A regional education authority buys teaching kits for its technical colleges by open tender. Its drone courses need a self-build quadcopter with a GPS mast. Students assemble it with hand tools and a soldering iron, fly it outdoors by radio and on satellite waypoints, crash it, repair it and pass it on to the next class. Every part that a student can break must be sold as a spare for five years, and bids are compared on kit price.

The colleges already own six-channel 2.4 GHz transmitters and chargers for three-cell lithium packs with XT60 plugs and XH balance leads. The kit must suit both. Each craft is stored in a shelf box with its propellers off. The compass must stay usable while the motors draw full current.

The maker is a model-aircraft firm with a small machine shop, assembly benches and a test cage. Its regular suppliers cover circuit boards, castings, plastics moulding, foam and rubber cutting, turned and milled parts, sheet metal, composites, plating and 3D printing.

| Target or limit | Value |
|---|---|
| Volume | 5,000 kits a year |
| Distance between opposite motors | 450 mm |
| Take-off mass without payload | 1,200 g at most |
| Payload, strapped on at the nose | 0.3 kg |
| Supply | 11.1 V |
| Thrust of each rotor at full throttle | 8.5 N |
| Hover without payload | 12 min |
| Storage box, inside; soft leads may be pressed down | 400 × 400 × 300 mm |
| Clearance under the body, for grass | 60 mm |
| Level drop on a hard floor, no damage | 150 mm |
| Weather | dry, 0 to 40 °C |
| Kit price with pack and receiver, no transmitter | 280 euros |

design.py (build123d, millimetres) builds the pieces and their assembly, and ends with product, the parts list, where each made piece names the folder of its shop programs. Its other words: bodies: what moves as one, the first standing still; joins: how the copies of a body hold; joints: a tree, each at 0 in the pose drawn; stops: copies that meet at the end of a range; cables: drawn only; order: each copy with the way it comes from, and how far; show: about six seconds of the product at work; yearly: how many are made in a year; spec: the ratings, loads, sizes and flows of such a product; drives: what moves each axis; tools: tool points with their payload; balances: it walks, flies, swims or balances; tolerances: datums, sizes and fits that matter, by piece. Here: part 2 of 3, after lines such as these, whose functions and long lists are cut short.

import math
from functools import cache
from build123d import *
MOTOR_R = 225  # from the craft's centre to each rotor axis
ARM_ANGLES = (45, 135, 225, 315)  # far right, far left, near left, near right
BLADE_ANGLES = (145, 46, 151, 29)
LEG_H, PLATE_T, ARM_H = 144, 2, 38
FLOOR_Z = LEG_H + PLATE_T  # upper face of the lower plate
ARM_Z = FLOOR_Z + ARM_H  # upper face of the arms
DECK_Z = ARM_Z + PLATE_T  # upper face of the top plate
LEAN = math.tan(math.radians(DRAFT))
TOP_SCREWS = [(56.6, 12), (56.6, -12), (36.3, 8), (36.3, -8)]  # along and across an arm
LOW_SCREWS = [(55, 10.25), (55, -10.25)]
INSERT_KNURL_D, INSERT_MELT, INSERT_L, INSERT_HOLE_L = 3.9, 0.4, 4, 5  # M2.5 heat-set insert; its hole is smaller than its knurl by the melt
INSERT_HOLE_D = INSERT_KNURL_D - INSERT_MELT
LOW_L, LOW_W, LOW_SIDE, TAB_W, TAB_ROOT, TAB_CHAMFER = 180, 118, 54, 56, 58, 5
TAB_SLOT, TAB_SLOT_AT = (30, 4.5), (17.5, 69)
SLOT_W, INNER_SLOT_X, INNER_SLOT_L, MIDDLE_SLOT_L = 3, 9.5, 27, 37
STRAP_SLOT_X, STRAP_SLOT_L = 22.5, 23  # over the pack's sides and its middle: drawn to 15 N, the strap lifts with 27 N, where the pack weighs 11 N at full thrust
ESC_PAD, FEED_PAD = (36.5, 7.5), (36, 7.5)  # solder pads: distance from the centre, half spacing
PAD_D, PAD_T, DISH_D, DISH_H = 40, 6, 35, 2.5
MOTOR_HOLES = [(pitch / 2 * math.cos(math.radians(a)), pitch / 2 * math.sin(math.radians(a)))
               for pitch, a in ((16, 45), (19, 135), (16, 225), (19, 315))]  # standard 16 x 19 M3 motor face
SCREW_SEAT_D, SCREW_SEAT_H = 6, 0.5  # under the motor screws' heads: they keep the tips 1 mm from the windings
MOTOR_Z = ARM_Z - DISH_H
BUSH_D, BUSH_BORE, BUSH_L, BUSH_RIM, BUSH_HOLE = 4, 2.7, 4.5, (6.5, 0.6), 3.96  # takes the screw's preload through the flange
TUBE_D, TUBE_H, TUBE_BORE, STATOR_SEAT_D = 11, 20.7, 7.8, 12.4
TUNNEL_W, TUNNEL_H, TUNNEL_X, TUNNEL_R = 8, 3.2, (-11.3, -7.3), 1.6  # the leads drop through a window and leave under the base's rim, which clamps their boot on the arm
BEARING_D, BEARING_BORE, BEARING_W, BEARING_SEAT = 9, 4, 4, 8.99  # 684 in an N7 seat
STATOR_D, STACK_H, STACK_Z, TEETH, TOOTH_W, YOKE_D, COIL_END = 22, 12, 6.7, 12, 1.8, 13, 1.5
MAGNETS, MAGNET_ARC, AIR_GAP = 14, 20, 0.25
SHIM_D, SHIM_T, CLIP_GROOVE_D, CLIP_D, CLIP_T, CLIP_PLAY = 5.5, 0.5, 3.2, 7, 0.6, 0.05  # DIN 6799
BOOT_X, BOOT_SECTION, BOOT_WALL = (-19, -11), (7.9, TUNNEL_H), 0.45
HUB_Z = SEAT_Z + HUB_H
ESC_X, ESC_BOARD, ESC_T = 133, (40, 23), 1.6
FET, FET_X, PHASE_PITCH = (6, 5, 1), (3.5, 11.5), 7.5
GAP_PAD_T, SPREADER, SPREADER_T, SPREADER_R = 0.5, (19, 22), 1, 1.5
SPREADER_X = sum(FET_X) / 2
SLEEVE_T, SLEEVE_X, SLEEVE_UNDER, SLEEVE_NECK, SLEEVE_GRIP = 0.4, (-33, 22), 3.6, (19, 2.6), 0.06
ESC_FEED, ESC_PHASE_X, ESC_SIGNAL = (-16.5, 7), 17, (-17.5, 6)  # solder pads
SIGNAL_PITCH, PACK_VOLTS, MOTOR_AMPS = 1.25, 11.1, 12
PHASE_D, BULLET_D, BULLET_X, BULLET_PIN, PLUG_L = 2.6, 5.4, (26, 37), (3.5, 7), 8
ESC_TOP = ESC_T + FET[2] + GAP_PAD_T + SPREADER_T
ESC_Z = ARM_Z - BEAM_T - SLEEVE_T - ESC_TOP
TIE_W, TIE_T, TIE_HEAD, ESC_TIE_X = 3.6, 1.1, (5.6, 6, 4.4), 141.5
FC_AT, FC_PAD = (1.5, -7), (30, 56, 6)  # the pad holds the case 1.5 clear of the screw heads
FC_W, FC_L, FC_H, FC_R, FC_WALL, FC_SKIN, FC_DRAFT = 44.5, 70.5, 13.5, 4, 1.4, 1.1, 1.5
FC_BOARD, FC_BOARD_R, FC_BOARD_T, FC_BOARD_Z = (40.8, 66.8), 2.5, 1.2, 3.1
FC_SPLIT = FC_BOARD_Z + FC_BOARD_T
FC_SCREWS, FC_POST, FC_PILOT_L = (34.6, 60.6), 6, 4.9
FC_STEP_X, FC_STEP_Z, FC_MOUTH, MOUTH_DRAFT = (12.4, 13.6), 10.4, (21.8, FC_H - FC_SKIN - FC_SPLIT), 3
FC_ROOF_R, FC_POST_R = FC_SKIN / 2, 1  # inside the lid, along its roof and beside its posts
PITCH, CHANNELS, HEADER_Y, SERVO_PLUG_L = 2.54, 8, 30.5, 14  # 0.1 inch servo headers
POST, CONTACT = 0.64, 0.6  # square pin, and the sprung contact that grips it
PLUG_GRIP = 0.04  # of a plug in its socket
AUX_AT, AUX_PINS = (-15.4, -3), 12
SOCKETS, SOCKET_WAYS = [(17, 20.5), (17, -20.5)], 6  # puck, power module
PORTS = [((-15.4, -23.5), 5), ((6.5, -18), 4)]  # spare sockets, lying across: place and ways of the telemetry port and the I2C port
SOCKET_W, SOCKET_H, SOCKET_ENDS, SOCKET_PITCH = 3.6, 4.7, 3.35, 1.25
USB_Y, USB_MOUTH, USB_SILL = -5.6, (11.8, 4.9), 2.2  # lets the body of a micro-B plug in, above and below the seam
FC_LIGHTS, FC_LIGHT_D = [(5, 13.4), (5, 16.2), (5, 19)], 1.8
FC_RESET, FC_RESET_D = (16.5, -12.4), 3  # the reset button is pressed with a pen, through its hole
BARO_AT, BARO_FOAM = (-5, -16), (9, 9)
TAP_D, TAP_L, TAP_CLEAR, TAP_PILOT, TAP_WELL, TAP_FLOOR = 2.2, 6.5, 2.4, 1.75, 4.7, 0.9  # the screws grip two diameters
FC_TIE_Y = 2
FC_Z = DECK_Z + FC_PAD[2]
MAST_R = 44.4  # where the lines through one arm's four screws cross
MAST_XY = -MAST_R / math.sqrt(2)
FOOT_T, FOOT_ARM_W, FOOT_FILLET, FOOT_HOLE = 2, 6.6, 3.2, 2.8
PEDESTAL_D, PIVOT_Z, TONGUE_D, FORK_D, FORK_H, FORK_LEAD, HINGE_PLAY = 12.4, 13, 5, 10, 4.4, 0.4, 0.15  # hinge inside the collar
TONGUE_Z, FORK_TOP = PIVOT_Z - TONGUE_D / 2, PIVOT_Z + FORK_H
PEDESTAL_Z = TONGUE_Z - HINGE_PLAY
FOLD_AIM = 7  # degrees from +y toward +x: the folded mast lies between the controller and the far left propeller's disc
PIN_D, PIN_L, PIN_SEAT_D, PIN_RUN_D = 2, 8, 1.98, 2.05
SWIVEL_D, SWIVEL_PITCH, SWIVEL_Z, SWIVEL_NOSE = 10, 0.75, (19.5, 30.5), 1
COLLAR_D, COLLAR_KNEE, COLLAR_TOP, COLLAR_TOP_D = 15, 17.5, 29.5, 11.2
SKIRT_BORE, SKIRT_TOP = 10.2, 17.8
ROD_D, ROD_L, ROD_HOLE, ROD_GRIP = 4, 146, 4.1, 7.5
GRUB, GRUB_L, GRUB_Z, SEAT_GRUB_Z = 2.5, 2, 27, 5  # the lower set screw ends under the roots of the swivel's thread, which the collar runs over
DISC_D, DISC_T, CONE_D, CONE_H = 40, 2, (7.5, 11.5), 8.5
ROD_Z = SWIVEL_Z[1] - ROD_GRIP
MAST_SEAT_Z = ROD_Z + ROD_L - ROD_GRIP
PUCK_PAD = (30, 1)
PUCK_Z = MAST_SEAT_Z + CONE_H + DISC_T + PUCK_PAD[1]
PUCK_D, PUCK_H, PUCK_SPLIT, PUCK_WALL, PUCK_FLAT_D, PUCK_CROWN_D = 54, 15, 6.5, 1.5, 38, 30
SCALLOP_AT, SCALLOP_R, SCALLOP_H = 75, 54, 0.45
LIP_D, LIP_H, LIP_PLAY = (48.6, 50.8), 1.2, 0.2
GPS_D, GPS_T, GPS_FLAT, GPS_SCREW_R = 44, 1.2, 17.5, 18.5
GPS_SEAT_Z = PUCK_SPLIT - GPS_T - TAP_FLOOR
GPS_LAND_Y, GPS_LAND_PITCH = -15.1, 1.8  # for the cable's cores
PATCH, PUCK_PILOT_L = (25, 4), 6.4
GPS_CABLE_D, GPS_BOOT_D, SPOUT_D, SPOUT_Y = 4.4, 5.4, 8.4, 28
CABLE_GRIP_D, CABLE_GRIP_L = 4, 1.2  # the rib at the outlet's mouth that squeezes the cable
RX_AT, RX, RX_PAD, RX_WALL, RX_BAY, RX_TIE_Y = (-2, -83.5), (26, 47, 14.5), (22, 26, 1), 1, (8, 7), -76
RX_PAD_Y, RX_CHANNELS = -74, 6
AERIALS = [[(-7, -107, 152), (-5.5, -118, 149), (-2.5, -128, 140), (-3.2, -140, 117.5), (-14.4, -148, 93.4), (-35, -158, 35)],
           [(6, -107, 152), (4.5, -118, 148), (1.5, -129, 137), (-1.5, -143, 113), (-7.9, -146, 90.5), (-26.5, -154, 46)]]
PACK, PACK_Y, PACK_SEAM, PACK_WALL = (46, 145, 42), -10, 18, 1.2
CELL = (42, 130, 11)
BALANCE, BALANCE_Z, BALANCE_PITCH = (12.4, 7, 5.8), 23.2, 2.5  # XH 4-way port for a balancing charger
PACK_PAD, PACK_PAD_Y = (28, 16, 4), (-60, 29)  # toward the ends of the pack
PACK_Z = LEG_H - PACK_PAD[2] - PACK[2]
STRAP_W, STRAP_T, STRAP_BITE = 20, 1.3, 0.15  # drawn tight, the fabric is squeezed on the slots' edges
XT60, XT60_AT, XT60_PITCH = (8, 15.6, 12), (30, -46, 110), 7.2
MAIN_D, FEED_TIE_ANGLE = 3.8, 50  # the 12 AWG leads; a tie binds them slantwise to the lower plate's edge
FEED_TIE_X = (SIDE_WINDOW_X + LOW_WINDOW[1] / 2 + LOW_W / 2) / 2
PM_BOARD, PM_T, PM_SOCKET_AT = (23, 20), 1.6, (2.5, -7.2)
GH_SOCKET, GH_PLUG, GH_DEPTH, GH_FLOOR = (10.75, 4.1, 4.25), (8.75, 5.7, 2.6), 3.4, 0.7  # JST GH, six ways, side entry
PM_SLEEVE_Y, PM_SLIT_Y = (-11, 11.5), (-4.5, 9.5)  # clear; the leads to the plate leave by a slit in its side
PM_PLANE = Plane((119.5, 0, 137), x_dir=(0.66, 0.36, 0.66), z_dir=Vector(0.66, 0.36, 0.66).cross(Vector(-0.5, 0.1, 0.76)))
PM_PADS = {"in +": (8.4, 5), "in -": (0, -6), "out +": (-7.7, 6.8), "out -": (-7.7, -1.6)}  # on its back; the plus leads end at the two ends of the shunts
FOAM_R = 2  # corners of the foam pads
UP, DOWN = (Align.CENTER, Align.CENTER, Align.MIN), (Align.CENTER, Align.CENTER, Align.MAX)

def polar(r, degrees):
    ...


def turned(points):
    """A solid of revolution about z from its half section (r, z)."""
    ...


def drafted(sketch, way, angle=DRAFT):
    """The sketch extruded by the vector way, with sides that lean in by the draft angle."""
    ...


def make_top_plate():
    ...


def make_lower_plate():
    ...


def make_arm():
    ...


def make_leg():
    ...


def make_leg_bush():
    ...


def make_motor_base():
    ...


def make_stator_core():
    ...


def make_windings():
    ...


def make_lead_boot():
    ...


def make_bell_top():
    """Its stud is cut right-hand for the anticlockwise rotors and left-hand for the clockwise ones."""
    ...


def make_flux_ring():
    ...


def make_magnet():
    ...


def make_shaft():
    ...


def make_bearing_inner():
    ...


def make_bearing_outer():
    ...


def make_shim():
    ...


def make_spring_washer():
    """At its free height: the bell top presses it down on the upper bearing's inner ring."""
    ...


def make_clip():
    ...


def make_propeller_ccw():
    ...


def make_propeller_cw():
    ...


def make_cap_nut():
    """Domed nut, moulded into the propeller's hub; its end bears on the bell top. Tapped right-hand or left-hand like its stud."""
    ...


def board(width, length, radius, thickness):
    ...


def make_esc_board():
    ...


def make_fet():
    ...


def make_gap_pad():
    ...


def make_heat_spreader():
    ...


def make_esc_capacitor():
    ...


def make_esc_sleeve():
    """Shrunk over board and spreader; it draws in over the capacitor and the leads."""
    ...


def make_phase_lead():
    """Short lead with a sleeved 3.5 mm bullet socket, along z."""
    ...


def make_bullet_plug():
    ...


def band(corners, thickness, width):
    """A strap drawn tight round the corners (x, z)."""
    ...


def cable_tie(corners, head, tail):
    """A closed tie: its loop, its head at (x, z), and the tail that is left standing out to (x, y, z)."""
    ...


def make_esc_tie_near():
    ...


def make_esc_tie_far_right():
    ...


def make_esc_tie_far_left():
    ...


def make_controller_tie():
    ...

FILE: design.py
def make_receiver_tie():
    left, right, slot = RX_AT[0] - RX[0] / 2, RX_AT[0] + RX[0] / 2, TAB_SLOT_AT[0] - TAB_SLOT[1] / 2
    top = RX_PAD[2] + RX[2]
    corners = [(-slot, -PLATE_T), (slot, -PLATE_T), (slot, 0), (right, top), (left, top), (-slot, 0)]
    with BuildPart() as tie:
        add(cable_tie(corners, (left - 1, top + TIE_HEAD[2] / 2), (-19.5, 0, 63)))
    return tie.part


def make_feed_tie():
    slant = math.radians(FEED_TIE_ANGLE)
    side = ((LOW_W / 2 - FEED_TIE_X) + TIE_W / 2 * math.sin(slant)) / math.cos(slant)
    half = [(side, -PLATE_T), (side, MAIN_D - 1), (side - 1, MAIN_D)]
    with BuildPart() as tie:
        add(cable_tie(half + [(-x, z) for x, z in half[::-1]], (0, -PLATE_T - TIE_HEAD[2] / 2), (-2, 0, -9)))
    return tie.part


def make_battery_strap():
    slot, side, top = STRAP_SLOT_X - SLOT_W / 2 - STRAP_BITE, PACK[0] / 2, PACK[2]
    half = [(side, 0), (side, top - 0.5), (slot, LEG_H - PACK_Z), (slot, FLOOR_Z - PACK_Z)]
    with BuildPart() as strap:
        add(band(half + [(-x, z) for x, z in half[::-1]], STRAP_T, STRAP_W))
        with Locations((0, 0, -STRAP_T)):
            Box(PACK[0] - 6, STRAP_W, STRAP_T, align=DOWN)  # the hook end lies over the loop end
    return strap.part


# ================================================================ foam pads
def make_controller_pad():
    with BuildPart() as pad:
        add(board(*FC_PAD[:2], FOAM_R, FC_PAD[2]))
    return pad.part


def make_receiver_pad():
    with BuildPart() as pad:
        add(board(*RX_PAD[:2], FOAM_R, RX_PAD[2]))
    return pad.part


def make_battery_pad():
    with BuildPart() as pad:
        add(board(*PACK_PAD[:2], FOAM_R, PACK_PAD[2]))
    return pad.part


def make_puck_pad():
    with BuildPart() as pad:
        Cylinder(PUCK_PAD[0] / 2, PUCK_PAD[1], align=UP)
    return pad.part


# ================================================================ flight controller
def fc_rim():
    with BuildSketch(Plane.XY.offset(FC_SPLIT)) as rim:
        RectangleRounded(FC_W, FC_L, FC_R)
    return rim.sketch


def fc_room(posts, blend=0):
    """The inside of the case at its seam, less four corner posts of that width, which blend into the walls by that radius."""
    with BuildSketch(Plane.XY.offset(FC_SPLIT)) as room:
        RectangleRounded(FC_W - 2 * FC_WALL, FC_L - 2 * FC_WALL, FC_R - FC_WALL)
        if posts:
            with GridLocations(FC_SCREWS[0] + 10 - posts, FC_SCREWS[1] + 10 - posts, 2, 2):
                RectangleRounded(10, 10, posts / 2, mode=Mode.SUBTRACT)
        if blend:
            fillet(room.vertices().group_by(lambda v: abs(v.X))[-1] + room.vertices().group_by(lambda v: abs(v.Y))[-1], blend)
    return room.sketch


def servo_mouths():
    with BuildSketch(Plane.XY.offset(FC_SPLIT)) as mouths:  # for the servo plugs, at both ends
        Rectangle(FC_MOUTH[0], FC_L + 2)
    return mouths.sketch


def usb_mouth():
    with BuildSketch(Plane.XY.offset(FC_SPLIT)) as mouth, Locations((FC_W / 2, USB_Y)):
        Rectangle(3 * FC_WALL, USB_MOUTH[0])
    return mouth.sketch


@cache
def tray_outside():
    with BuildPart() as body:
        add(drafted(fc_rim(), (0, 0, -FC_SPLIT), FC_DRAFT))
        fillet(body.edges().group_by(Axis.Z)[0], 0.8)
        with GridLocations(*FC_SCREWS, 2, 2):
            Cone(TAP_WELL / 2 + 0.05, TAP_WELL / 2, FC_BOARD_Z - TAP_FLOOR, align=UP, mode=Mode.SUBTRACT)
    return body.part


def make_controller_tray():
    with BuildPart() as tray:
        add(tray_outside())
        add(drafted(fc_room(0), (0, 0, -FC_BOARD_T), FC_DRAFT), mode=Mode.SUBTRACT)
        add(drafted(fc_room(FC_POST + 1), (0, 0, FC_SKIN - FC_SPLIT), FC_DRAFT), mode=Mode.SUBTRACT)
        add(drafted(usb_mouth(), (0, 0, -USB_SILL), MOUTH_DRAFT), mode=Mode.SUBTRACT)
        with GridLocations(*FC_SCREWS, 2, 2):
            Cylinder(TAP_CLEAR / 2, FC_SPLIT, align=UP, mode=Mode.SUBTRACT)
    return tray.part


def stepped(inset):
    """The lid's cross section, run along its length: high over the headers, low on the side of the sockets."""
    with BuildPart() as body:
        with BuildSketch(Plane.XZ):
            Polygon((-FC_W, 0), (FC_W, 0), (FC_W, FC_STEP_Z - inset), (FC_STEP_X[1] - inset, FC_STEP_Z - inset), (FC_STEP_X[0] - inset, FC_H - inset), (-FC_W, FC_H - inset), align=None)
        extrude(amount=FC_L, both=True)
    return body.part


@cache
def lid_outside():
    with BuildPart() as body:
        add(drafted(fc_rim(), (0, 0, FC_H - FC_SPLIT), FC_DRAFT))
        fillet(body.edges().group_by(Axis.Z)[-1], 0.8)
        add(stepped(0), mode=Mode.INTERSECT)
    return body.part


def socket_length(ways):
    return (ways - 1) * SOCKET_PITCH + SOCKET_ENDS


def make_controller_lid():
    rim = Plane.XY.offset(FC_SPLIT)
    with BuildPart() as lid:
        add(lid_outside())
        with BuildPart(mode=Mode.SUBTRACT) as room:
            add(drafted(fc_room(FC_POST, FC_POST_R), (0, 0, FC_H - FC_SPLIT), FC_DRAFT))
            add(stepped(FC_SKIN), mode=Mode.INTERSECT)
            fillet([e for e in room.edges() if e.bounding_box().min.Z > FC_SPLIT + 1], FC_ROOF_R)
        add(drafted(servo_mouths(), (0, 0, FC_MOUTH[1]), MOUTH_DRAFT), mode=Mode.SUBTRACT)
        add(drafted(usb_mouth(), (0, 0, USB_MOUTH[1]), MOUTH_DRAFT), mode=Mode.SUBTRACT)
        with BuildSketch(Plane.XY.offset(FC_STEP_Z - 2), mode=Mode.PRIVATE) as windows:
            with Locations(AUX_AT):
                RectangleRounded(3 * PITCH + 0.8, AUX_PINS * PITCH + 1, 0.5)
            with Locations(*SOCKETS):
                RectangleRounded(SOCKET_W + 1.2, socket_length(SOCKET_WAYS) + 1.2, 0.5)
            for place, ways in PORTS:
                with Locations(place):
                    RectangleRounded(socket_length(ways) + 0.6, SOCKET_W + 1.2, 0.5)
            with Locations(*FC_LIGHTS):
                Circle(FC_LIGHT_D / 2)
            with Locations(FC_RESET):
                Circle(FC_RESET_D / 2)
            with GridLocations(PITCH, 2 * HEADER_Y + 3, CHANNELS, 2):  # one key slot over each channel
                Rectangle(1.5, 3.4)
        add(drafted(windows.sketch, (0, 0, FC_H - FC_STEP_Z + 3)), mode=Mode.SUBTRACT)
        with Locations(rim), GridLocations(*FC_SCREWS, 2, 2):
            Cylinder(TAP_PILOT / 2, FC_PILOT_L, align=UP, mode=Mode.SUBTRACT)
    return lid.part


def make_controller_board():
    with BuildPart() as pcb:
        add(board(*FC_BOARD, FC_BOARD_R, FC_BOARD_T))
        with GridLocations(*FC_SCREWS, 2, 2):
            Hole(TAP_CLEAR / 2)
    return pcb.part


def make_servo_header():
    """Three rows of eight angled pins; they point to +y from the face of the bar, at y = 0."""
    with BuildPart() as header:
        Box(CHANNELS * PITCH, PITCH, 3 * PITCH, align=(Align.CENTER, Align.MAX, Align.MIN))
        for row in range(3):
            height, back = (row + 0.5) * PITCH, (row + 1.5) * PITCH
            with GridLocations(PITCH, 0, CHANNELS, 1):
                with Locations((0, -back, height)):
                    Box(POST, back + 6, POST, align=(Align.CENTER, Align.MIN, Align.CENTER))
                with Locations((0, -back, 0)):
                    Box(POST, POST, height + POST / 2, align=UP)
    return header.part


def make_aux_header():
    with BuildPart() as header:
        Box(3 * PITCH, AUX_PINS * PITCH, PITCH, align=UP)
        with GridLocations(PITCH, PITCH, 3, AUX_PINS):
            Box(POST, POST, 8.5, align=UP)
    return header.part


def make_servo_plug():
    with BuildPart() as plug:
        Box(PITCH - 0.1, SERVO_PLUG_L, 3 * PITCH - 0.1, align=(Align.CENTER, Align.MIN, Align.CENTER))
        with Locations(*[(0, 0, k * PITCH) for k in (-1, 0, 1)]):
            Box(CONTACT, 7, CONTACT, align=(Align.CENTER, Align.MIN, Align.CENTER), mode=Mode.SUBTRACT)
    return plug.part


def upright_socket(ways):
    with BuildPart() as socket:
        Box(SOCKET_W, socket_length(ways), SOCKET_H, align=UP)
        with Locations((0, 0, 1.5)):
            Box(SOCKET_W - 1, socket_length(ways) - 1, SOCKET_H, align=UP, mode=Mode.SUBTRACT)
            with Locations((SOCKET_W / 2, 0, 0)):
                Box(2, 2, SOCKET_H, align=UP, mode=Mode.SUBTRACT)  # keyway
    return socket.part


def make_socket():
    return upright_socket(SOCKET_WAYS)


def make_telemetry_socket():
    return upright_socket(PORTS[0][1])


def make_i2c_socket():
    return upright_socket(PORTS[1][1])


def make_socket_plug():
    with BuildPart() as plug:
        with Locations((0, 0, 1.5)):
            Box(SOCKET_W - 1 + PLUG_GRIP, socket_length(SOCKET_WAYS) - 1, SOCKET_H + 1, align=UP)
            with Locations((SOCKET_W / 2 - 0.5, 0, 0)):
                Box(1, 1.9, SOCKET_H + 1, align=UP)  # key
    return plug.part


def make_barometer_foam():
    """Open-cell cap that keeps light and draughts off the barometer; the lid squeezes it by a third."""
    with BuildPart() as foam:
        Box(*BARO_FOAM, FC_H - FC_SKIN - FC_SPLIT, align=UP)
    return foam.part


# ================================================================ mast
PIN_WAY = (*polar(1, -FOLD_AIM), 0)


def foot_holes():
    return [tuple(Vector(x - MAST_R, y).rotate(Axis.Z, ARM_ANGLES[2]))[:2] for x, y in TOP_SCREWS]


def foot_outline():
    with BuildSketch() as cross:
        for x, y in foot_holes():
            SlotCenterPoint((x / 2, y / 2), (x, y), FOOT_ARM_W)
        Circle(PEDESTAL_D / 2 + 0.5)
        fillet([v for v in cross.vertices() if abs(math.hypot(v.X, v.Y) - PEDESTAL_D / 2 - 0.5) < 0.01 and min(abs(v.X), abs(v.Y)) > 1], FOOT_FILLET)
    return cross.sketch


def make_mast_foot():
    with BuildPart() as foot:
        extrude(foot_outline(), FOOT_T, dir=(0, 0, 1))
        with Locations(*foot_holes()):
            Hole(FOOT_HOLE / 2)
        add(turned([(0, 0), (PEDESTAL_D / 2, 0), (PEDESTAL_D / 2, PEDESTAL_Z), (FORK_D / 2, PEDESTAL_Z), (FORK_D / 2, FORK_TOP - FORK_LEAD), (FORK_D / 2 - FORK_LEAD, FORK_TOP), (0, FORK_TOP)]))
        with BuildSketch(Plane.XY.offset(PEDESTAL_Z).rotated((0, 0, -FOLD_AIM))):  # the slot opens to the nose, where the puck's cable goes slack: its back and its floor are the two stops
            SlotCenterPoint((0, FORK_D / 2), (0, -HINGE_PLAY / 2), TONGUE_D + HINGE_PLAY)
        extrude(amount=FORK_TOP - PEDESTAL_Z, mode=Mode.SUBTRACT)
        with Locations(Plane((0, 0, PIVOT_Z), z_dir=PIN_WAY)):
            Cylinder(PIN_SEAT_D / 2, PEDESTAL_D, mode=Mode.SUBTRACT)
    return foot.part


def make_mast_swivel():
    (z0, z1), r = SWIVEL_Z, SWIVEL_D / 2
    with BuildPart() as swivel:
        add(turned([(0, PIVOT_Z), (TONGUE_D / 2, PIVOT_Z), (TONGUE_D / 2, z0), (r - 0.5, z0), (r, z0 + 0.5), (r, z1 - SWIVEL_NOSE), (r - SWIVEL_NOSE, z1),
                    (ROD_HOLE / 2, z1), (ROD_HOLE / 2, ROD_Z), (0, ROD_Z)]))
        with Locations((0, 0, PIVOT_Z)):
            Sphere(TONGUE_D / 2, arc_size2=0, align=None)
        with Locations(Location((0, 0, PIVOT_Z), (90, 0, 0))):
            Cylinder(PIN_RUN_D / 2, SWIVEL_D, mode=Mode.SUBTRACT)
        with Locations(Location((0, 0, GRUB_Z), (90, 0, 0))):
            Cylinder(GRUB / 2, SWIVEL_D, align=UP, mode=Mode.SUBTRACT)
    return swivel.part


def make_mast_collar():
    r = COLLAR_D / 2
    with BuildPart() as collar:
        add(turned([(SKIRT_BORE / 2, PEDESTAL_Z), (r - 0.6, PEDESTAL_Z), (r, PEDESTAL_Z + 0.6), (r, COLLAR_KNEE), (COLLAR_TOP_D / 2, COLLAR_TOP),
                    (SWIVEL_D / 2, COLLAR_TOP), (SWIVEL_D / 2, SKIRT_TOP), (SKIRT_BORE / 2, SKIRT_TOP)]))
    return collar.part


def make_mast_rod():
    with BuildPart() as rod:
        Cylinder(ROD_D / 2, ROD_L, align=UP)
    return rod.part


def make_mast_seat():
    r, top = DISC_D / 2, CONE_H + DISC_T
    with BuildPart() as seat:
        add(turned([(ROD_HOLE / 2, 0), (CONE_D[0] / 2, 0), (CONE_D[1] / 2, CONE_H), (r - 1, CONE_H), (r, CONE_H + 1), (r, top), (0, top), (0, ROD_GRIP), (ROD_HOLE / 2, ROD_GRIP)]))
        with Locations(Location((0, 0, SEAT_GRUB_Z), (-90, 0, 0))):
            Cylinder(GRUB / 2, CONE_D[1], align=UP, mode=Mode.SUBTRACT)
    return seat.part


# ================================================================ puck
def dome(inset):
    """The puck's upper half, less the inset."""
    r, crown, top = PUCK_D / 2 - inset, PUCK_CROWN_D / 2, PUCK_H - inset
    with BuildPart() as body:
        with BuildSketch(Plane.XZ):
            with BuildLine():
                Polyline((crown, top), (0, top), (0, PUCK_SPLIT), (r, PUCK_SPLIT))
                Bezier((r, PUCK_SPLIT), (r - 0.3, (top + PUCK_SPLIT) / 2), ((r + crown) / 2, top - 0.8), (crown, top))
            make_face()
        revolve(axis=Axis.Z)
    return body.part


def bowl(r, floor):
    flat = PUCK_FLAT_D / 2 - floor / 3
    with BuildPart() as body:
        with BuildSketch(Plane.XZ):
            with BuildLine():
                Polyline((flat, floor), (0, floor), (0, PUCK_SPLIT), (r, PUCK_SPLIT))
                Bezier((r, PUCK_SPLIT), (r - 0.25, (floor + PUCK_SPLIT) / 2), ((r + flat) / 2, floor + 0.5), (flat, floor))
            make_face()
        revolve(axis=Axis.Z)
    return body.part


def spout(d, y0, y1, side):
    """Half of the round cable outlet, above (1) or below (-1) the seam."""
    with BuildPart() as body:
        with BuildSketch(Plane.XZ.offset(y0)), Locations((0, PUCK_SPLIT)):
            Circle(d / 2)
            Rectangle(d, d, align=(Align.CENTER, Align.MIN if side > 0 else Align.MAX), mode=Mode.INTERSECT)
        extrude(amount=y1 - y0)
    return body.part


def cable_way(side):
    with BuildPart() as way:
        add(spout(GPS_CABLE_D, PUCK_FLAT_D / 2, SPOUT_Y - CABLE_GRIP_L, side))
        add(spout(CABLE_GRIP_D, PUCK_FLAT_D / 2, SPOUT_Y, side))
    return way.part


@cache
def puck_top_outside():
    with BuildPart() as body:
        add(dome(0))
        with Locations((0, 0, PUCK_SPLIT)), PolarLocations(SCALLOP_AT, 4, 45):  # four shallow scallops round the shoulder
            Cone(SCALLOP_R - 0.6, SCALLOP_R + 0.6, PUCK_H - PUCK_SPLIT, align=UP, mode=Mode.SUBTRACT)
        add(dome(SCALLOP_H))
        add(spout(SPOUT_D, PUCK_FLAT_D / 2, SPOUT_Y, 1))
    return body.part


def make_puck_top():
    with BuildPart() as shell:
        add(puck_top_outside())
        add(dome(PUCK_WALL + 0.1), mode=Mode.SUBTRACT)
        with BuildPart():
            with Locations((0, 0, PUCK_SPLIT)), PolarLocations(GPS_SCREW_R, 3, 90):
                Cone(2.3, 2.45, PUCK_H - PUCK_SPLIT, align=UP)
            add(dome(PUCK_WALL / 2), mode=Mode.INTERSECT)
        with Locations((0, 0, PUCK_SPLIT)), PolarLocations(GPS_SCREW_R, 3, 90):
            Cone(TAP_PILOT / 2, TAP_PILOT / 2 - PUCK_PILOT_L * LEAN, PUCK_PILOT_L, align=UP, mode=Mode.SUBTRACT)
        add(cable_way(1), mode=Mode.SUBTRACT)
    return shell.part


@cache
def puck_bottom_outside():
    with BuildPart() as body:
        add(bowl(PUCK_D / 2, 0))
        add(spout(SPOUT_D, PUCK_FLAT_D / 2, SPOUT_Y, -1))
        with PolarLocations(GPS_SCREW_R, 3, 90):
            Cone(TAP_WELL / 2 + 0.1, TAP_WELL / 2, GPS_SEAT_Z, align=UP, mode=Mode.SUBTRACT)
    return body.part


def make_puck_bottom():
    inner, outer = LIP_D[0] / 2, LIP_D[1] / 2 - LIP_PLAY
    with BuildPart() as shell:
        add(puck_bottom_outside())
        with BuildPart(mode=Mode.SUBTRACT):
            add(bowl(inner, PUCK_WALL))
            with PolarLocations(GPS_SCREW_R, 3, 90):  # bosses under the board
                Cone(3.8, 3.6, PUCK_SPLIT - GPS_T, align=UP, mode=Mode.SUBTRACT)
        with BuildPart():  # the lip that centres the upper shell
            add(turned([(inner, PUCK_SPLIT), (outer, PUCK_SPLIT), (outer - 0.3, PUCK_SPLIT + LIP_H - 0.3), (inner + 0.03, PUCK_SPLIT + LIP_H - 0.3)]))
            Box(GPS_CABLE_D + 1, PUCK_D, PUCK_H, align=(Align.CENTER, Align.MAX, Align.MIN), mode=Mode.SUBTRACT)
        with PolarLocations(GPS_SCREW_R, 3, 90):
            Cylinder(TAP_CLEAR / 2, PUCK_SPLIT, align=UP, mode=Mode.SUBTRACT)
        add(cable_way(-1), mode=Mode.SUBTRACT)
    return shell.part


def make_gps_board():
    with BuildPart() as pcb:
        with BuildSketch():
            Circle(GPS_D / 2)
            with Locations((0, -GPS_FLAT)):
                Rectangle(GPS_D, GPS_D, align=(Align.CENTER, Align.MAX), mode=Mode.SUBTRACT)
            with PolarLocations(GPS_SCREW_R, 3, 90):
                Circle(TAP_CLEAR / 2, mode=Mode.SUBTRACT)
        extrude(amount=GPS_T)
    return pcb.part


def make_patch_aerial():
    with BuildPart() as patch:
        add(board(PATCH[0], PATCH[0], 2, PATCH[1]))
    return patch.part


# ================================================================ receiver, battery, power module
def make_receiver_case():
    w, length, h = RX
    with BuildPart() as case:
        add(board(w, length, 1.5, h))
        fillet(case.edges().group_by(Axis.Z)[-1], 0.8)
        with Locations((0, 0, RX_WALL)):
            Box(w - 2 * RX_WALL, length - 2 * RX_WALL, h - 2 * RX_WALL, align=UP, mode=Mode.SUBTRACT)
        with Locations((0, length / 2, 3.6)):  # bay for the servo plugs
            Box(w - 5, 2 * RX_BAY[0], h, align=UP, mode=Mode.SUBTRACT)
        for x, _, z in (aerial[0] for aerial in AERIALS):
            with Locations(Location((x - RX_AT[0], -length / 2, z - FLOOR_Z - RX_PAD[2]), (90, 0, 0))):
                Cylinder(0.8, 4 * RX_WALL, mode=Mode.SUBTRACT)
    return case.part


def make_receiver_board():
    w, length, _ = RX
    with BuildPart() as pcb:
        with Locations((0, 0, 2)):
            Box(w - 2 * RX_WALL, length - 2 * RX_WALL, 1.6, align=UP)
        with Locations((0, -10, 3.6)):
            Box(14, 16, 2.2, align=UP)  # screened radio module
        with Locations((0, 4, 3.6)):
            Box(7, 7, 1.2, align=UP)  # processor
        with Locations((0, length / 2 - RX_BAY[0] - 2, 3.6)):
            Box(RX_CHANNELS * PITCH, PITCH, 3 * PITCH, align=(Align.CENTER, Align.MAX, Align.MIN))
            with GridLocations(PITCH, 0, RX_CHANNELS, 1), Locations(*[(0, 0, (k + 0.5) * PITCH) for k in range(3)]):
                Box(POST, 6, POST, align=(Align.CENTER, Align.MIN, Align.CENTER))
    return pcb.part


def make_battery_tub():
    with BuildPart() as tub:
        add(board(*PACK[:2], 2.5, PACK_SEAM))
        fillet(tub.edges().group_by(Axis.Z)[0], 1.5)
        chamfer(tub.edges().group_by(Axis.Z)[-1], 0.3)
        with Locations((0, 0, PACK_WALL)):
            add(board(PACK[0] - 2 * PACK_WALL, PACK[1] - 2 * PACK_WALL, 1.3, PACK_SEAM), mode=Mode.SUBTRACT)
        with Locations(Location((0, PACK[1] / 2, PACK_SEAM / 2), (90, 0, 0))):  # outlet for the leads
            with GridLocations(XT60_PITCH, 0, 2, 1):
                Cylinder(2.2, 4 * PACK_WALL, mode=Mode.SUBTRACT)
    return tub.part


def make_battery_lid():
    h = PACK[2] - PACK_SEAM
    with BuildPart() as lid:
        add(board(*PACK[:2], 2.5, h))
        fillet(lid.edges().group_by(Axis.Z)[-1], 1.5)
        chamfer(lid.edges().group_by(Axis.Z)[0], 0.3)
        add(board(PACK[0] - 2 * PACK_WALL, PACK[1] - 2 * PACK_WALL, 1.3, h - PACK_WALL), mode=Mode.SUBTRACT)
        with Locations((0, PACK[1] / 2, BALANCE_Z - PACK_SEAM)):
            Box(*BALANCE, mode=Mode.SUBTRACT)
    return lid.part


def make_balance_port():
    (w, depth, h), inward = BALANCE, (Align.CENTER, Align.MAX, Align.CENTER)
    with BuildPart() as port:
        Box(w, depth, h, align=inward)
        Box(w - 1.6, depth - 1.5, h - 1.6, align=inward, mode=Mode.SUBTRACT)
        with Locations((0, -1, 0)), GridLocations(BALANCE_PITCH, 0, 4, 1):
            Box(POST, depth - 2, POST, align=inward)
    return port.part


def make_battery_cell():
    with BuildPart() as cell:
        add(board(*CELL[:2], 2, CELL[2]))
        with Locations((0, CELL[1] / 2, CELL[2] / 2)), GridLocations(20, 0, 2, 1):
            Box(10, 6, 0.4, align=(Align.CENTER, Align.MIN, Align.CENTER))  # tabs
    return cell.part


def xt60_section(inset):
    with BuildSketch() as section:
        Rectangle(XT60[0] - 2 * inset, XT60[1] - 2 * inset)
        chamfer(section.vertices().group_by(Axis.Y)[0], 2.4 - 0.6 * inset)  # the bevelled side is the key
    return section.sketch


def make_xt60_socket():
    with BuildPart() as socket:
        extrude(xt60_section(0), -(XT60[2] - 4))
        extrude(xt60_section(0.8 - PLUG_GRIP / 2), 7)
    return socket.part


def make_xt60_plug():
    with BuildPart() as plug:
        extrude(xt60_section(0), XT60[2])
        extrude(xt60_section(0.8), 7, mode=Mode.SUBTRACT)
    return plug.part


def make_power_board():
    with BuildPart() as pcb:
        add(board(*PM_BOARD, 1, PM_T))
    return pcb.part


def make_module_socket():
    """Surface-mounted, with two hold-down tabs; it opens to -y."""
    with BuildPart() as socket:
        Box(*GH_SOCKET, align=UP)
        with Locations((0, -GH_SOCKET[1] / 2, GH_FLOOR)):
            Box(GH_PLUG[0], 2 * GH_DEPTH, GH_PLUG[2], align=UP, mode=Mode.SUBTRACT)
        with GridLocations(GH_SOCKET[0] - 0.8, 0, 2, 1):
            Box(1, GH_SOCKET[1] / 2, 1.5, align=(Align.CENTER, Align.MAX, Align.MIN))  # tabs
    return socket.part


def make_module_plug():
    back = GH_DEPTH - GH_SOCKET[1] / 2 - GH_PLUG[1]
    with BuildPart() as plug:
        with Locations((0, back, GH_FLOOR)):
            Box(GH_PLUG[0] + PLUG_GRIP, *GH_PLUG[1:], align=(Align.CENTER, Align.MIN, Align.MIN))
            Box(4, 2, GH_SOCKET[2] - GH_FLOOR - 0.1, align=(Align.CENTER, Align.MIN, Align.MIN))  # the latch's lever
    return plug.part


def make_module_sleeve():
    """Shrunk over the board, its shunts and the four soldered lead ends."""
    (y0, y1), top = PM_SLEEVE_Y, PM_T + GH_SOCKET[2]
    with BuildPart() as sleeve:
        for skin, mode in ((SLEEVE_T, Mode.ADD), (0, Mode.SUBTRACT)):
            with BuildSketch(Plane.XZ.offset(-y1)) as section, Locations((0, (top - MAIN_D) / 2)):
                Rectangle(PM_BOARD[0] - SLEEVE_GRIP + 2 * skin, top + MAIN_D + 2 * skin)
                fillet(section.vertices(), 3 + skin)
            extrude(amount=y1 - y0, mode=mode)
        with Locations((-PM_BOARD[0] / 2, sum(PM_SLIT_Y) / 2, 0)):
            Box(6, PM_SLIT_Y[1] - PM_SLIT_Y[0], 2 * MAIN_D, align=DOWN, mode=Mode.SUBTRACT)
    return sleeve.part


# ================================================================ standard parts
def cap_screw(d, length):
    head, key = {2.5: (4.5, 2), 3: (5.5, 2.5)}[d]
    with BuildPart() as screw:
        add(turned([(0, -length), (d / 2 - 0.3, -length), (d / 2, 0.3 - length), (d / 2, 0), (head / 2, 0), (head / 2, d - 0.25), (head / 2 - 0.25, d), (0, d)]))
        with BuildSketch(Plane.XY.offset(d)):
            RegularPolygon(key / 2, 6, major_radius=False)
        extrude(amount=-0.55 * d, mode=Mode.SUBTRACT)
    return screw.part


def make_tapping_screw():
    with BuildPart() as screw:
        add(turned([(0, -TAP_L), (0.2, -TAP_L), (TAP_D / 2, 1.8 - TAP_L), (TAP_D / 2, 0), (2.1, 0), (2.1, 1), (1.4, 1.8), (0, 1.8)]))
        with Locations((0, 0, 1.8)), PolarLocations(0, 2, 0, 180):
            Box(2.2, 0.5, 2, mode=Mode.SUBTRACT)
    return screw.part


def make_set_screw():
    with BuildPart() as screw:
        add(turned([(0, -GRUB_L), (GRUB / 2 - 0.3, -GRUB_L), (GRUB / 2, 0.3 - GRUB_L), (GRUB / 2, 0), (0, 0)]))
        with BuildSketch():
            RegularPolygon(0.65, 6, major_radius=False)
        extrude(amount=-1.2, mode=Mode.SUBTRACT)
    return screw.part


def make_insert():
    """Its core: the knurl stands 0.2 a side beyond this, melted into the nylon"""
    with BuildPart() as insert:
        Cylinder(INSERT_HOLE_D / 2, INSERT_L, align=DOWN)
        Hole(1.25)
    return insert.part


def make_hinge_pin():
    with BuildPart() as pin:
        Cylinder(PIN_D / 2, PIN_L, align=UP)
        chamfer(pin.edges().filter_by(GeomType.CIRCLE), 0.2)
    return pin.part


# ================================================================ places
FLIP = Rot(180, 0, 0)
SPOKES = [Rot(0, 0, a) for a in ARM_ANGLES]
ARMS = [spoke * Pos(0, 0, ARM_Z) for spoke in SPOKES]
MOTORS = [spoke * Pos(MOTOR_R, 0, MOTOR_Z) for spoke in SPOKES]
ROTORS = [Pos(motor.position) * Rot(0, 0, a) for motor, a in zip(MOTORS, BLADE_ANGLES)]
ESCS = [spoke * Pos(ESC_X, 0, ESC_Z) for spoke in SPOKES]
PHASES = (-PHASE_PITCH, 0, PHASE_PITCH)
BULLETS = [esc * Pos(0, y, -PHASE_D / 2) * Rot(0, 90, 0) for esc in ESCS for y in PHASES]
ESC_TIES = [arm * Pos(ESC_TIE_X, 0, 0) * Rot(0, 0, 90) for arm in ARMS]
FC = Pos(*FC_AT, FC_Z)
FC_ENDS = [FC * Rot(0, 0, a) * Pos(0, HEADER_Y, FC_SPLIT) for a in (180, 0)]  # outputs, inputs
CHANNEL_X = [(k - (CHANNELS - 1) / 2) * PITCH for k in range(CHANNELS)]
ARM_OUTPUTS = (1, 3, 2, 4)  # quad X with its nose at +y: 1 front right and 2 rear left turn anticlockwise, 3 front left and 4 rear right clockwise
OUTPUT_PLUGS = [FC_ENDS[0] * Pos(CHANNEL_X[n - 1], 0, 1.5 * PITCH) for n in ARM_OUTPUTS]
INPUT_PLUGS = [FC_ENDS[1] * Pos(x, 0, 1.5 * PITCH) for x in CHANNEL_X[:RX_CHANNELS]]
RECEIVER = Pos(*RX_AT, FLOOR_Z + RX_PAD[2])
RX_PLUGS = [RECEIVER * Pos((k - (RX_CHANNELS - 1) / 2) * PITCH, RX[1] / 2 - RX_BAY[0] - 2, 3.6 + 1.5 * PITCH) for k in range(RX_CHANNELS)]

POWER = Location(PM_PLANE)
SOCKET_PLACES = [FC * Pos(x, y, FC_SPLIT) for x, y in SOCKETS]
PORT_PLACES = [FC * Pos(x, y, FC_SPLIT) * Rot(0, 0, 90) for (x, y), _ in PORTS]
MODULE_SOCKET = POWER * Pos(*PM_SOCKET_AT, PM_T)
MAST = Pos(MAST_XY, MAST_XY, DECK_Z)
SWIVEL = MAST * Rot(0, 0, -90 - FOLD_AIM)
PUCK = MAST * Pos(0, 0, PUCK_Z)
BATTERY = Pos(0, PACK_Y, PACK_Z)
BUSHES = [spoke * Pos(x, y, LEG_H - BUSH_L) for spoke in SPOKES for x, y in LOW_SCREWS]

if __name__ == "__main__":
    arm, leg, insert, bush, spring_washer = make_arm(), make_leg(), make_insert(), make_leg_bush(), make_spring_washer()
    top_screw, foot_screw, leg_screw, motor_screw = cap_screw(2.5, 6), cap_screw(2.5, 8), cap_screw(2.5, 12), cap_screw(3, 8)
    tapping_screw, set_screw = make_tapping_screw(), make_set_screw()
    base, core, windings, boot, bell, ring, magnet = make_motor_base(), make_stator_core(), make_windings(), make_lead_boot(), make_bell_top(), make_flux_ring(), make_magnet()
    shaft, inner, outer, shim, clip, nut = make_shaft(), make_bearing_inner(), make_bearing_outer(), make_shim(), make_clip(), make_cap_nut()
    esc_board, fet, gap_pad, spreader, capacitor, sleeve = make_esc_board(), make_fet(), make_gap_pad(), make_heat_spreader(), make_esc_capacitor(), make_esc_sleeve()
    phase_lead, bullet_plug, near_tie = make_phase_lead(), make_bullet_plug(), make_esc_tie_near()
    header, servo_plug, socket, socket_plug, cell, battery_pad = make_servo_header(), make_servo_plug(), make_socket(), make_socket_plug(), make_battery_cell(), make_battery_pad()
    assembly = Compound(children=[
        Pos(0, 0, LEG_H) * make_lower_plate(),  # Lower plate-1
        Pos(0, 0, ARM_Z) * make_top_plate(),  # Top plate-1
        *[place * arm for place in ARMS[:2]],  # Arm white
        *[place * arm for place in ARMS[2:]],  # Arm red
        *[place * leg for place in SPOKES],  # Leg
        *[place * Pos(x, y, 0) * insert for place in ARMS for x, y in TOP_SCREWS],  # Insert
        *[place * Pos(x, y, -ARM_H) * FLIP * insert for place in ARMS for x, y in LOW_SCREWS],  # Insert
        *[ARMS[k] * Pos(x, y, PLATE_T) * top_screw for k in (0, 1, 3) for x, y in TOP_SCREWS],  # Top screw
        *[ARMS[2] * Pos(x, y, PLATE_T + FOOT_T) * foot_screw for x, y in TOP_SCREWS],  # Foot screw
        *[place * bush for place in BUSHES],  # Leg bush
        *[place * Pos(0, 0, -BUSH_RIM[1]) * FLIP * leg_screw for place in BUSHES],  # Leg screw
        *[place * base for place in MOTORS],  # Motor base
        *[place * Pos(x, y, DISH_H - PAD_T - SCREW_SEAT_H) * FLIP * motor_screw for place in MOTORS for x, y in MOTOR_HOLES],  # Motor screw
        *[place * core for place in MOTORS],  # Stator core
        *[place * windings for place in MOTORS],  # Stator windings
        *[place * boot for place in MOTORS],  # Lead boot
        *[place * Pos(0, 0, z) * outer for place in MOTORS for z in (0, TUBE_H - BEARING_W)],  # Bearing outer ring
        *[place * Pos(0, 0, z) * inner for place in ROTORS for z in (0, TUBE_H - BEARING_W)],  # Bearing inner ring
        *[place * shaft for place in ROTORS],  # Motor shaft
        *[place * Pos(0, 0, TUBE_H) * spring_washer for place in ROTORS],  # Spring washer
        *[place * Pos(0, 0, -SHIM_T) * shim for place in ROTORS],  # Shim
        *[place * Pos(0, 0, -SHIM_T - CLIP_T) * clip for place in ROTORS],  # E-clip
        *[place * bell for place in ROTORS[::2]],  # Bell top RH
        *[place * bell for place in ROTORS[1::2]],  # Bell top LH
        *[place * ring for place in ROTORS],  # Flux ring
        *[place * Rot(0, 0, 360 * k / MAGNETS) * magnet for place in ROTORS for k in range(MAGNETS)],  # Magnet
        *[place * Pos(0, 0, HUB_Z) * make_propeller_ccw() for place in ROTORS[::2]],  # Propeller CCW
        *[place * Pos(0, 0, HUB_Z) * make_propeller_cw() for place in ROTORS[1::2]],  # Propeller CW
        *[place * Pos(0, 0, HUB_Z) * nut for place in ROTORS[::2]],  # Cap nut RH
        *[place * Pos(0, 0, HUB_Z) * nut for place in ROTORS[1::2]],  # Cap nut LH
        *[place * esc_board for place in ESCS],  # ESC board
        *[place * Pos(FET_X[0], y, ESC_T) * fet for place in ESCS for y in PHASES],  # High-side FET
        *[place * Pos(FET_X[1], y, ESC_T) * fet for place in ESCS for y in PHASES],  # Low-side FET
        *[place * Pos(SPREADER_X, 0, ESC_T + FET[2]) * gap_pad for place in ESCS],  # Gap pad
        *[place * Pos(SPREADER_X, 0, ESC_TOP - SPREADER_T) * spreader for place in ESCS],  # Heat spreader
        *[place * capacitor for place in ESCS],  # ESC capacitor
        *[place * sleeve for place in ESCS],  # ESC sleeve
        *[place * phase_lead for place in BULLETS],  # Phase lead
        *[place * bullet_plug for place in BULLETS],  # Bullet plug
        ESC_TIES[0] * make_esc_tie_far_right(),  # Far right tie-1
        ESC_TIES[1] * make_esc_tie_far_left(),  # Far left tie-1
        *[place * near_tie for place in ESC_TIES[2:]],  # Near tie
        Pos(*FC_AT, DECK_Z) * make_controller_pad(),  # Controller pad-1
        FC * make_controller_tray(),  # Controller tray-1
        FC * make_controller_lid(),  # Controller lid-1
        FC * Pos(0, 0, FC_BOARD_Z) * make_controller_board(),  # Controller board-1
        *[FC * corner * Pos(0, 0, FC_BOARD_Z - TAP_FLOOR) * FLIP * tapping_screw for corner in GridLocations(*FC_SCREWS, 2, 2)],  # Case screw
        *[place * header for place in FC_ENDS],  # Servo header
        FC * Pos(*AUX_AT, FC_SPLIT) * make_aux_header(),  # Aux header-1
        FC * Pos(*BARO_AT, FC_SPLIT) * make_barometer_foam(),  # Barometer foam-1
        *[place * servo_plug for place in OUTPUT_PLUGS + INPUT_PLUGS + RX_PLUGS],  # Servo plug
        *[place * socket for place in SOCKET_PLACES],  # Lead socket
        *[place * socket_plug for place in SOCKET_PLACES],  # Lead plug
        PORT_PLACES[0] * make_telemetry_socket(),  # Telemetry socket-1
        PORT_PLACES[1] * make_i2c_socket(),  # I2C socket-1
        Pos(0, FC_TIE_Y, DECK_Z) * make_controller_tie(),  # Controller tie-1
        MAST * make_mast_foot(),  # Mast foot-1
        SWIVEL * Pos(0, PIN_L / 2, PIVOT_Z) * Rot(90, 0, 0) * make_hinge_pin(),  # Hinge pin-1
        SWIVEL * make_mast_swivel(),  # Mast swivel-1
        MAST * make_mast_collar(),  # Mast collar-1
        MAST * Pos(0, 0, ROD_Z) * make_mast_rod(),  # Mast rod-1
        MAST * Pos(0, 0, MAST_SEAT_Z) * make_mast_seat(),  # Mast seat-1
        SWIVEL * Pos(0, -ROD_D / 2 - GRUB_L, GRUB_Z) * Rot(90, 0, 0) * set_screw,  # Set screw-1
        MAST * Pos(0, ROD_D / 2 + GRUB_L, MAST_SEAT_Z + SEAT_GRUB_Z) * Rot(-90, 0, 0) * set_screw,  # Set screw-2
        PUCK * Pos(0, 0, -PUCK_PAD[1]) * make_puck_pad(),  # Puck pad-1
        PUCK * make_puck_bottom(),  # Puck bottom-1
        PUCK * make_puck_top(),  # Puck top-1
        PUCK * Pos(0, 0, PUCK_SPLIT - GPS_T) * make_gps_board(),  # GPS board-1
        PUCK * Pos(0, 0, PUCK_SPLIT) * make_patch_aerial(),  # Patch aerial-1
        *[PUCK * post * Pos(0, 0, GPS_SEAT_Z) * FLIP * tapping_screw for post in PolarLocations(GPS_SCREW_R, 3, 90)],  # Case screw
        Pos(RX_AT[0], RX_PAD_Y, FLOOR_Z) * make_receiver_pad(),  # Receiver pad-1
        RECEIVER * make_receiver_case(),  # Receiver case-1
        RECEIVER * make_receiver_board(),  # Receiver board-1
        Pos(0, RX_TIE_Y, FLOOR_Z) * make_receiver_tie(),  # Receiver tie-1
        *[Pos(0, y, LEG_H - PACK_PAD[2]) * battery_pad for y in PACK_PAD_Y],  # Battery pad
        BATTERY * make_battery_tub(),  # Battery tub-1
        BATTERY * Pos(0, 0, PACK_SEAM) * make_battery_lid(),  # Battery lid-1
        *[BATTERY * Pos(0, -4, PACK_WALL + k * CELL[2]) * cell for k in range(3)],  # Battery cell
        BATTERY * Pos(0, PACK[1] / 2, BALANCE_Z) * make_balance_port(),  # Balance port-1
        BATTERY * make_battery_strap(),  # Battery strap-1
        Pos(XT60_AT) * make_xt60_socket(),  # XT60 socket-1
        Pos(XT60_AT) * make_xt60_plug(),  # XT60 plug-1
        POWER * make_power_board(),  # Power board-1
        MODULE_SOCKET * make_module_socket(),  # Module socket-1
        MODULE_SOCKET * make_module_plug(),  # Module plug-1
        POWER * make_module_sleeve(),  # Module sleeve-1
        Pos(FEED_TIE_X, 0, FLOOR_Z) * Rot(0, 0, FEED_TIE_ANGLE) * make_feed_tie(),  # Feed tie-1
    ])


# ================================================================ cables
def on(place, *point):
    return (place * Pos(*point)).position


def cable(d, finish, points, bodies=()):
    """A lead through the points; it leaves each one midway between the directions of the chords before and after it. bodies: what its first points are fixed to, if not the frame."""
    points = [Vector(p) for p in points]
    chords = [(b - a).normalized() for a, b in zip(points, points[1:])]
    ways = [chords[0], *((a + b).normalized() for a, b in zip(chords, chords[1:])), chords[-1]]
    names = [*bodies, *["frame"] * len(points)]
    return {"d": d, "finish": finish, "through": [[name, [round(v, 2) for v in p], [round(v, 3) for v in way]] for name, p, way in zip(names, points, ways)]}


def motor_leads(arm, clockwise):
    """Yellow, black and red to phases A, B and C. On a clockwise motor black crosses over red, to C, which reverses it."""
    boot_z, bullet_z = TUNNEL_H / 2 - DISH_H, ESC_Z - ARM_Z - PHASE_D / 2
    plug_x, drop_x = ESC_X + BULLET_X[1] + PLUG_L, MOTOR_R + sum(TUNNEL_X) / 2
    leads = []
    for colour, boot_y, phase in zip(("yellow", "black", "red"), (-2.2, 0, 2.2), (0, 2, 1) if clockwise else (0, 1, 2)):
        window_y, plug_y, over = (-8, 6, 9)[phase], PHASES[phase], 2.3 if clockwise and colour == "black" else 0
        leads.append(cable(2, f"{colour} rubber", [on(arm, *p) for p in (
            (drop_x, boot_y, STACK_Z - COIL_END - DISH_H - 0.6), (drop_x - 1, boot_y, boot_z + 0.5), (MOTOR_R + BOOT_X[1] - 2, boot_y, boot_z), (MOTOR_R + BOOT_X[0], boot_y, boot_z),
            (201.5, boot_y, 1.4 + over / 3), (197, 0.35 * window_y + 0.65 * boot_y, 3 + over), (189.5, 0.9 * window_y, 4.2 + over),
            (184.3, window_y, -1.5), (184.3, window_y, -9), (plug_x + 1.5, plug_y + (window_y - plug_y) / 8, bullet_z + 0.2), (plug_x, plug_y, bullet_z))]))
    return leads


def esc_supply(arm):
    d = 2.6
    z, pad_z = ESC_Z - ARM_Z - d / 2, d / 2 - ARM_H
    return [cable(d, colour, [on(arm, x, side * y, height) for x, y, height in (
        (ESC_X + ESC_FEED[0], ESC_FEED[1], z), (ESC_X + SLEEVE_X[0], ESC_FEED[1], z + 0.3), (82, 3.6, -14.5), (64, 3.4, -23), (48, 4, -33), (ESC_PAD[0] + 3, ESC_PAD[1] - 0.7, pad_z), (*ESC_PAD, pad_z))])
        for colour, side in (("red rubber", 1), ("black rubber", -1))]


def signal_lead(arm, plug, way):
    """Three cores side by side, from a speed controller's pads, between the posts, along the way, to its plug."""
    z = ESC_Z - ARM_Z + ESC_T + 0.6
    cores = []
    for colour, k in (("white rubber", 1), ("red rubber", 0), ("black rubber", -1)):
        start = [on(arm, x, y + SIGNAL_PITCH * k, height) for x, y, height in (
            (ESC_X + ESC_SIGNAL[0], ESC_SIGNAL[1], z), (ESC_X + SLEEVE_X[0], ESC_SIGNAL[1], z), (84, 0, -11.4), (64, 0, -15), (46, 0, -18))]
        end = [on(plug, 0, SERVO_PLUG_L + out, k * rise) for out, rise in ((3, 2), (0, PITCH))]
        cores.append(cable(1.2, colour, [*start, *(Vector(p) + Vector(0.9, 0, 0.9) * k for p in way), *end]))
    return cores


SIGNAL_WAYS = [  # from each arm to its output
    [(22, 12, 166), (21, -20, 170), (17, -44, 174), (12, -57, 181), (10.6, -60, 192)],
    [(-20, 12, 166), (-15, -22, 172), (-8, -47, 176), (0, -58, 182), (4.4, -59.5, 192)],
    [(-24, -31, 166), (-17, -42, 167), (-19, -58, 166), (-23, -75, 167), (-16, -84, 169), (-6, -81, 172), (4.5, -74, 181), (7.4, -66, 193), (7.8, -60, 198.5)],
    [(23, -30, 165), (20, -41, 163), (22, -58, 161), (18, -76, 165), (8, -84, 174), (0.5, -77, 188), (1.6, -63, 197)]]
INPUT_COLOURS = ("white", "green", "blue", "yellow", "orange", "purple")
WAYS = [(k - (SOCKET_WAYS - 1) / 2) * SOCKET_PITCH for k in range(SOCKET_WAYS)]  # from pin 1
PUCK_CORES = ("red", "yellow", "green", "white", "blue", "black")  # 5 V, serial in and out, compass clock and data, ground
MODULE_CORES = ("red", "red", "black", "black", "black", "black")  # 5 V twice, current, voltage, ground twice


def receiver_lead(k, colour, row=1):
    """One core of channel k. Rows: 1 signal, 0 five volts, -1 ground."""
    x, z, under = (k - (RX_CHANNELS - 1) / 2) * 1.5, row * PITCH, 1.4 * (1 - row)
    return cable(1.2, f"{colour} rubber", [
        on(RX_PLUGS[k], 0, SERVO_PLUG_L, z), on(RX_PLUGS[k], 0, SERVO_PLUG_L + 5, z), (x, -20, 158 - under), (x, 25, 164 - under), (x, 52 + under, 176 - under), (x - 1, 55 + under, 191),
        on(INPUT_PLUGS[k], 0, SERVO_PLUG_L + 5, z), on(INPUT_PLUGS[k], 0, SERVO_PLUG_L, z)])


def puck_core(k):
    """The two bare ends of one core of the puck's cable: to its land in the puck, and to its way in the plug."""
    colour, y, x, z = f"{PUCK_CORES[k]} rubber", WAYS[k], WAYS[k] * GPS_LAND_PITCH / SOCKET_PITCH, PUCK_SPLIT - GPS_T - 0.45
    return [cable(0.9, colour, [on(PUCK, 0.35 * x, GPS_SHEATH_Y, PUCK_SPLIT - 0.7), on(PUCK, 0.75 * x, -GPS_FLAT - 1, z), on(PUCK, x, GPS_LAND_Y, z)], ["mast"] * 3),
            cable(0.9, colour, [Vector(GPS_END) + (0, 0.4 * y, 0), (21, 13 + 0.7 * y, 217.5), (18.6, 13.5 + y, 212), on(SOCKET_PLACES[0], 0, y, PLUG_TOP)])]


def module_core(k):
    y, (across, up) = WAYS[k], polar(1, 60 * k)
    back, height = GH_DEPTH - GH_SOCKET[1] / 2 - GH_PLUG[1], GH_FLOOR + GH_PLUG[2] / 2
    return cable(0.9, f"{MODULE_CORES[k]} rubber", [
        on(SOCKET_PLACES[1], 0, y, PLUG_TOP), *(Vector(p) + (0.5 * up, across, up) for p in PM_CABLE), on(MODULE_SOCKET, y - 1, back - 3, height + 0.5 * k), on(MODULE_SOCKET, y, back, height)])


def battery_leads(pole, colour):
    """Pack to socket, plug to power module, and power module through the tie to the lower plate."""
    d, side = MAIN_D, 1 if pole == "+" else -1
    x, y, z = XT60_AT
    y += side * XT60_PITCH / 2
    outlet = on(BATTERY, side * XT60_PITCH / 2, PACK[1] / 2, PACK_SEAM / 2)
    under, lying = PACK_Z - 9 + 2.5 * side, FLOOR_Z + d / 2
    mouth = PM_SLEEVE_Y[0] - PM_PADS[f"in {pole}"][1]
    into, out = (lambda along, off, pad=PM_PADS[f"{way} {pole}"]: on(POWER, pad[0] + along[0], pad[1] + along[1], -d / 2 - off) for way in ("in", "out"))
    return [
        cable(d, colour, [outlet + (0, -3, 0), outlet + (0, 4, 0), (outlet.X, outlet.Y + 16, PACK_Z - 3), (outlet.X + 3, outlet.Y + 2, under - 5), (12 + 3 * side, 10, under - 3),
                          (x - 6, y + 15, under - 3), (x, y, z - XT60[2] + 1), (x, y, z - XT60[2] + 4)]),
        cable(d, colour, [(x, y, z + XT60[2]), (x, y, z + XT60[2] + 3), (x + 5, y + 15, 133), (x + 32, y + 22, 130 + side), (100 + 2 * side, -24 + 4 * side, 118 + 2 * side),
                          (124 + 4 * side, -9 + 2 * side, 111), into((-1, mouth - 8), 0.5), into((0, mouth - 1), 0), into((0, 0), 0)]),
        cable(d, colour, [out((0, 0), 0), out((-6, 1), 0), (98, 3 + 2 * side, 146 + 2.5 * side), (80, 3 + 3 * side, 152 + 2 * side), (FEED_TIE_X + 6, side * d / 2, lying), (FEED_TIE_X - 5, side * d / 2, lying),
                          (FEED_PAD[0] + 4, side * FEED_PAD[1], lying), (FEED_PAD[0], side * FEED_PAD[1], lying)])]


def puck_cable():
    """The cable, and the boot on its first length outside the puck."""
    lead = cable(GPS_CABLE_D, "#202126 rubber", GPS_CABLE, ["mast"] * 3)
    return [lead, {**lead, "d": GPS_BOOT_D, "through": lead["through"][1:3]}]


def aerial(points):
    """Grey coaxial lead, and the black sleeve dipole at its end."""
    a, b = Vector(points[-2]), Vector(points[-1])
    return [cable(1.2, "grey rubber", [Vector(points[0]) + (0, 5, 0), *points[:-1]]), cable(4.4, "black rubber", [a, a + (b - a) * 0.48]), cable(2.6, "black rubber", [a + (b - a) * 0.48, b])]


PLUG_TOP = SOCKET_H + 2.5
GPS_END, GPS_SHEATH_Y = (23.5, 12, 216.5), -22
GPS_CABLE = [on(PUCK, 0, GPS_SHEATH_Y, PUCK_SPLIT), on(PUCK, 0, -SPOUT_Y, PUCK_SPLIT), (-19, -71, 363.5), (-4.5, -68, 354), (9.3, -55, 330), (29, -35, 292), (43, -18, 254),
             (48, -6, 220), (43, 0, 203.5), (31, 7, 205), GPS_END]
PM_CABLE = [(20, -27.5, 208), (33, -26, 201), (52, -22, 190), (76, -16, 169), (101, -12, 140), (119, -9, 125)]


# ================================================================ product
def copies(name, numbers):
    return [f"{name}-{n}" for n in numbers]


def share(name, k, count):
    """The copies of a piece that belong to arm k, where each arm has count of them."""
    return copies(name, range(k * count + 1, (k + 1) * count + 1))


def handed(k, odd, even):
    return f"{even if k % 2 else odd}-{k // 2 + 1}"


def put(what, way=None, travel=40, **more):
    return {"put": what if isinstance(what, list) else [what], **({"from": list(way), "travel": travel} if way else {}), **more}


def thread(male, d, pitch, start, end, **more):
    return {"male": male, "d": d, "pitch": pitch, "from": list(start), "to": list(end), **more}


ABOVE, BELOW = (0, 0, 1), (0, 0, -1)
ARM_COPIES = ["Arm white-1", "Arm white-2", "Arm red-1", "Arm red-2"]
TIE_COPIES = ["Far right tie-1", "Far left tie-1", "Near tie-1", "Near tie-2"]
bodies, joins, joints, drives, order = {"frame": ["Lower plate-1"]}, [], [], [], []
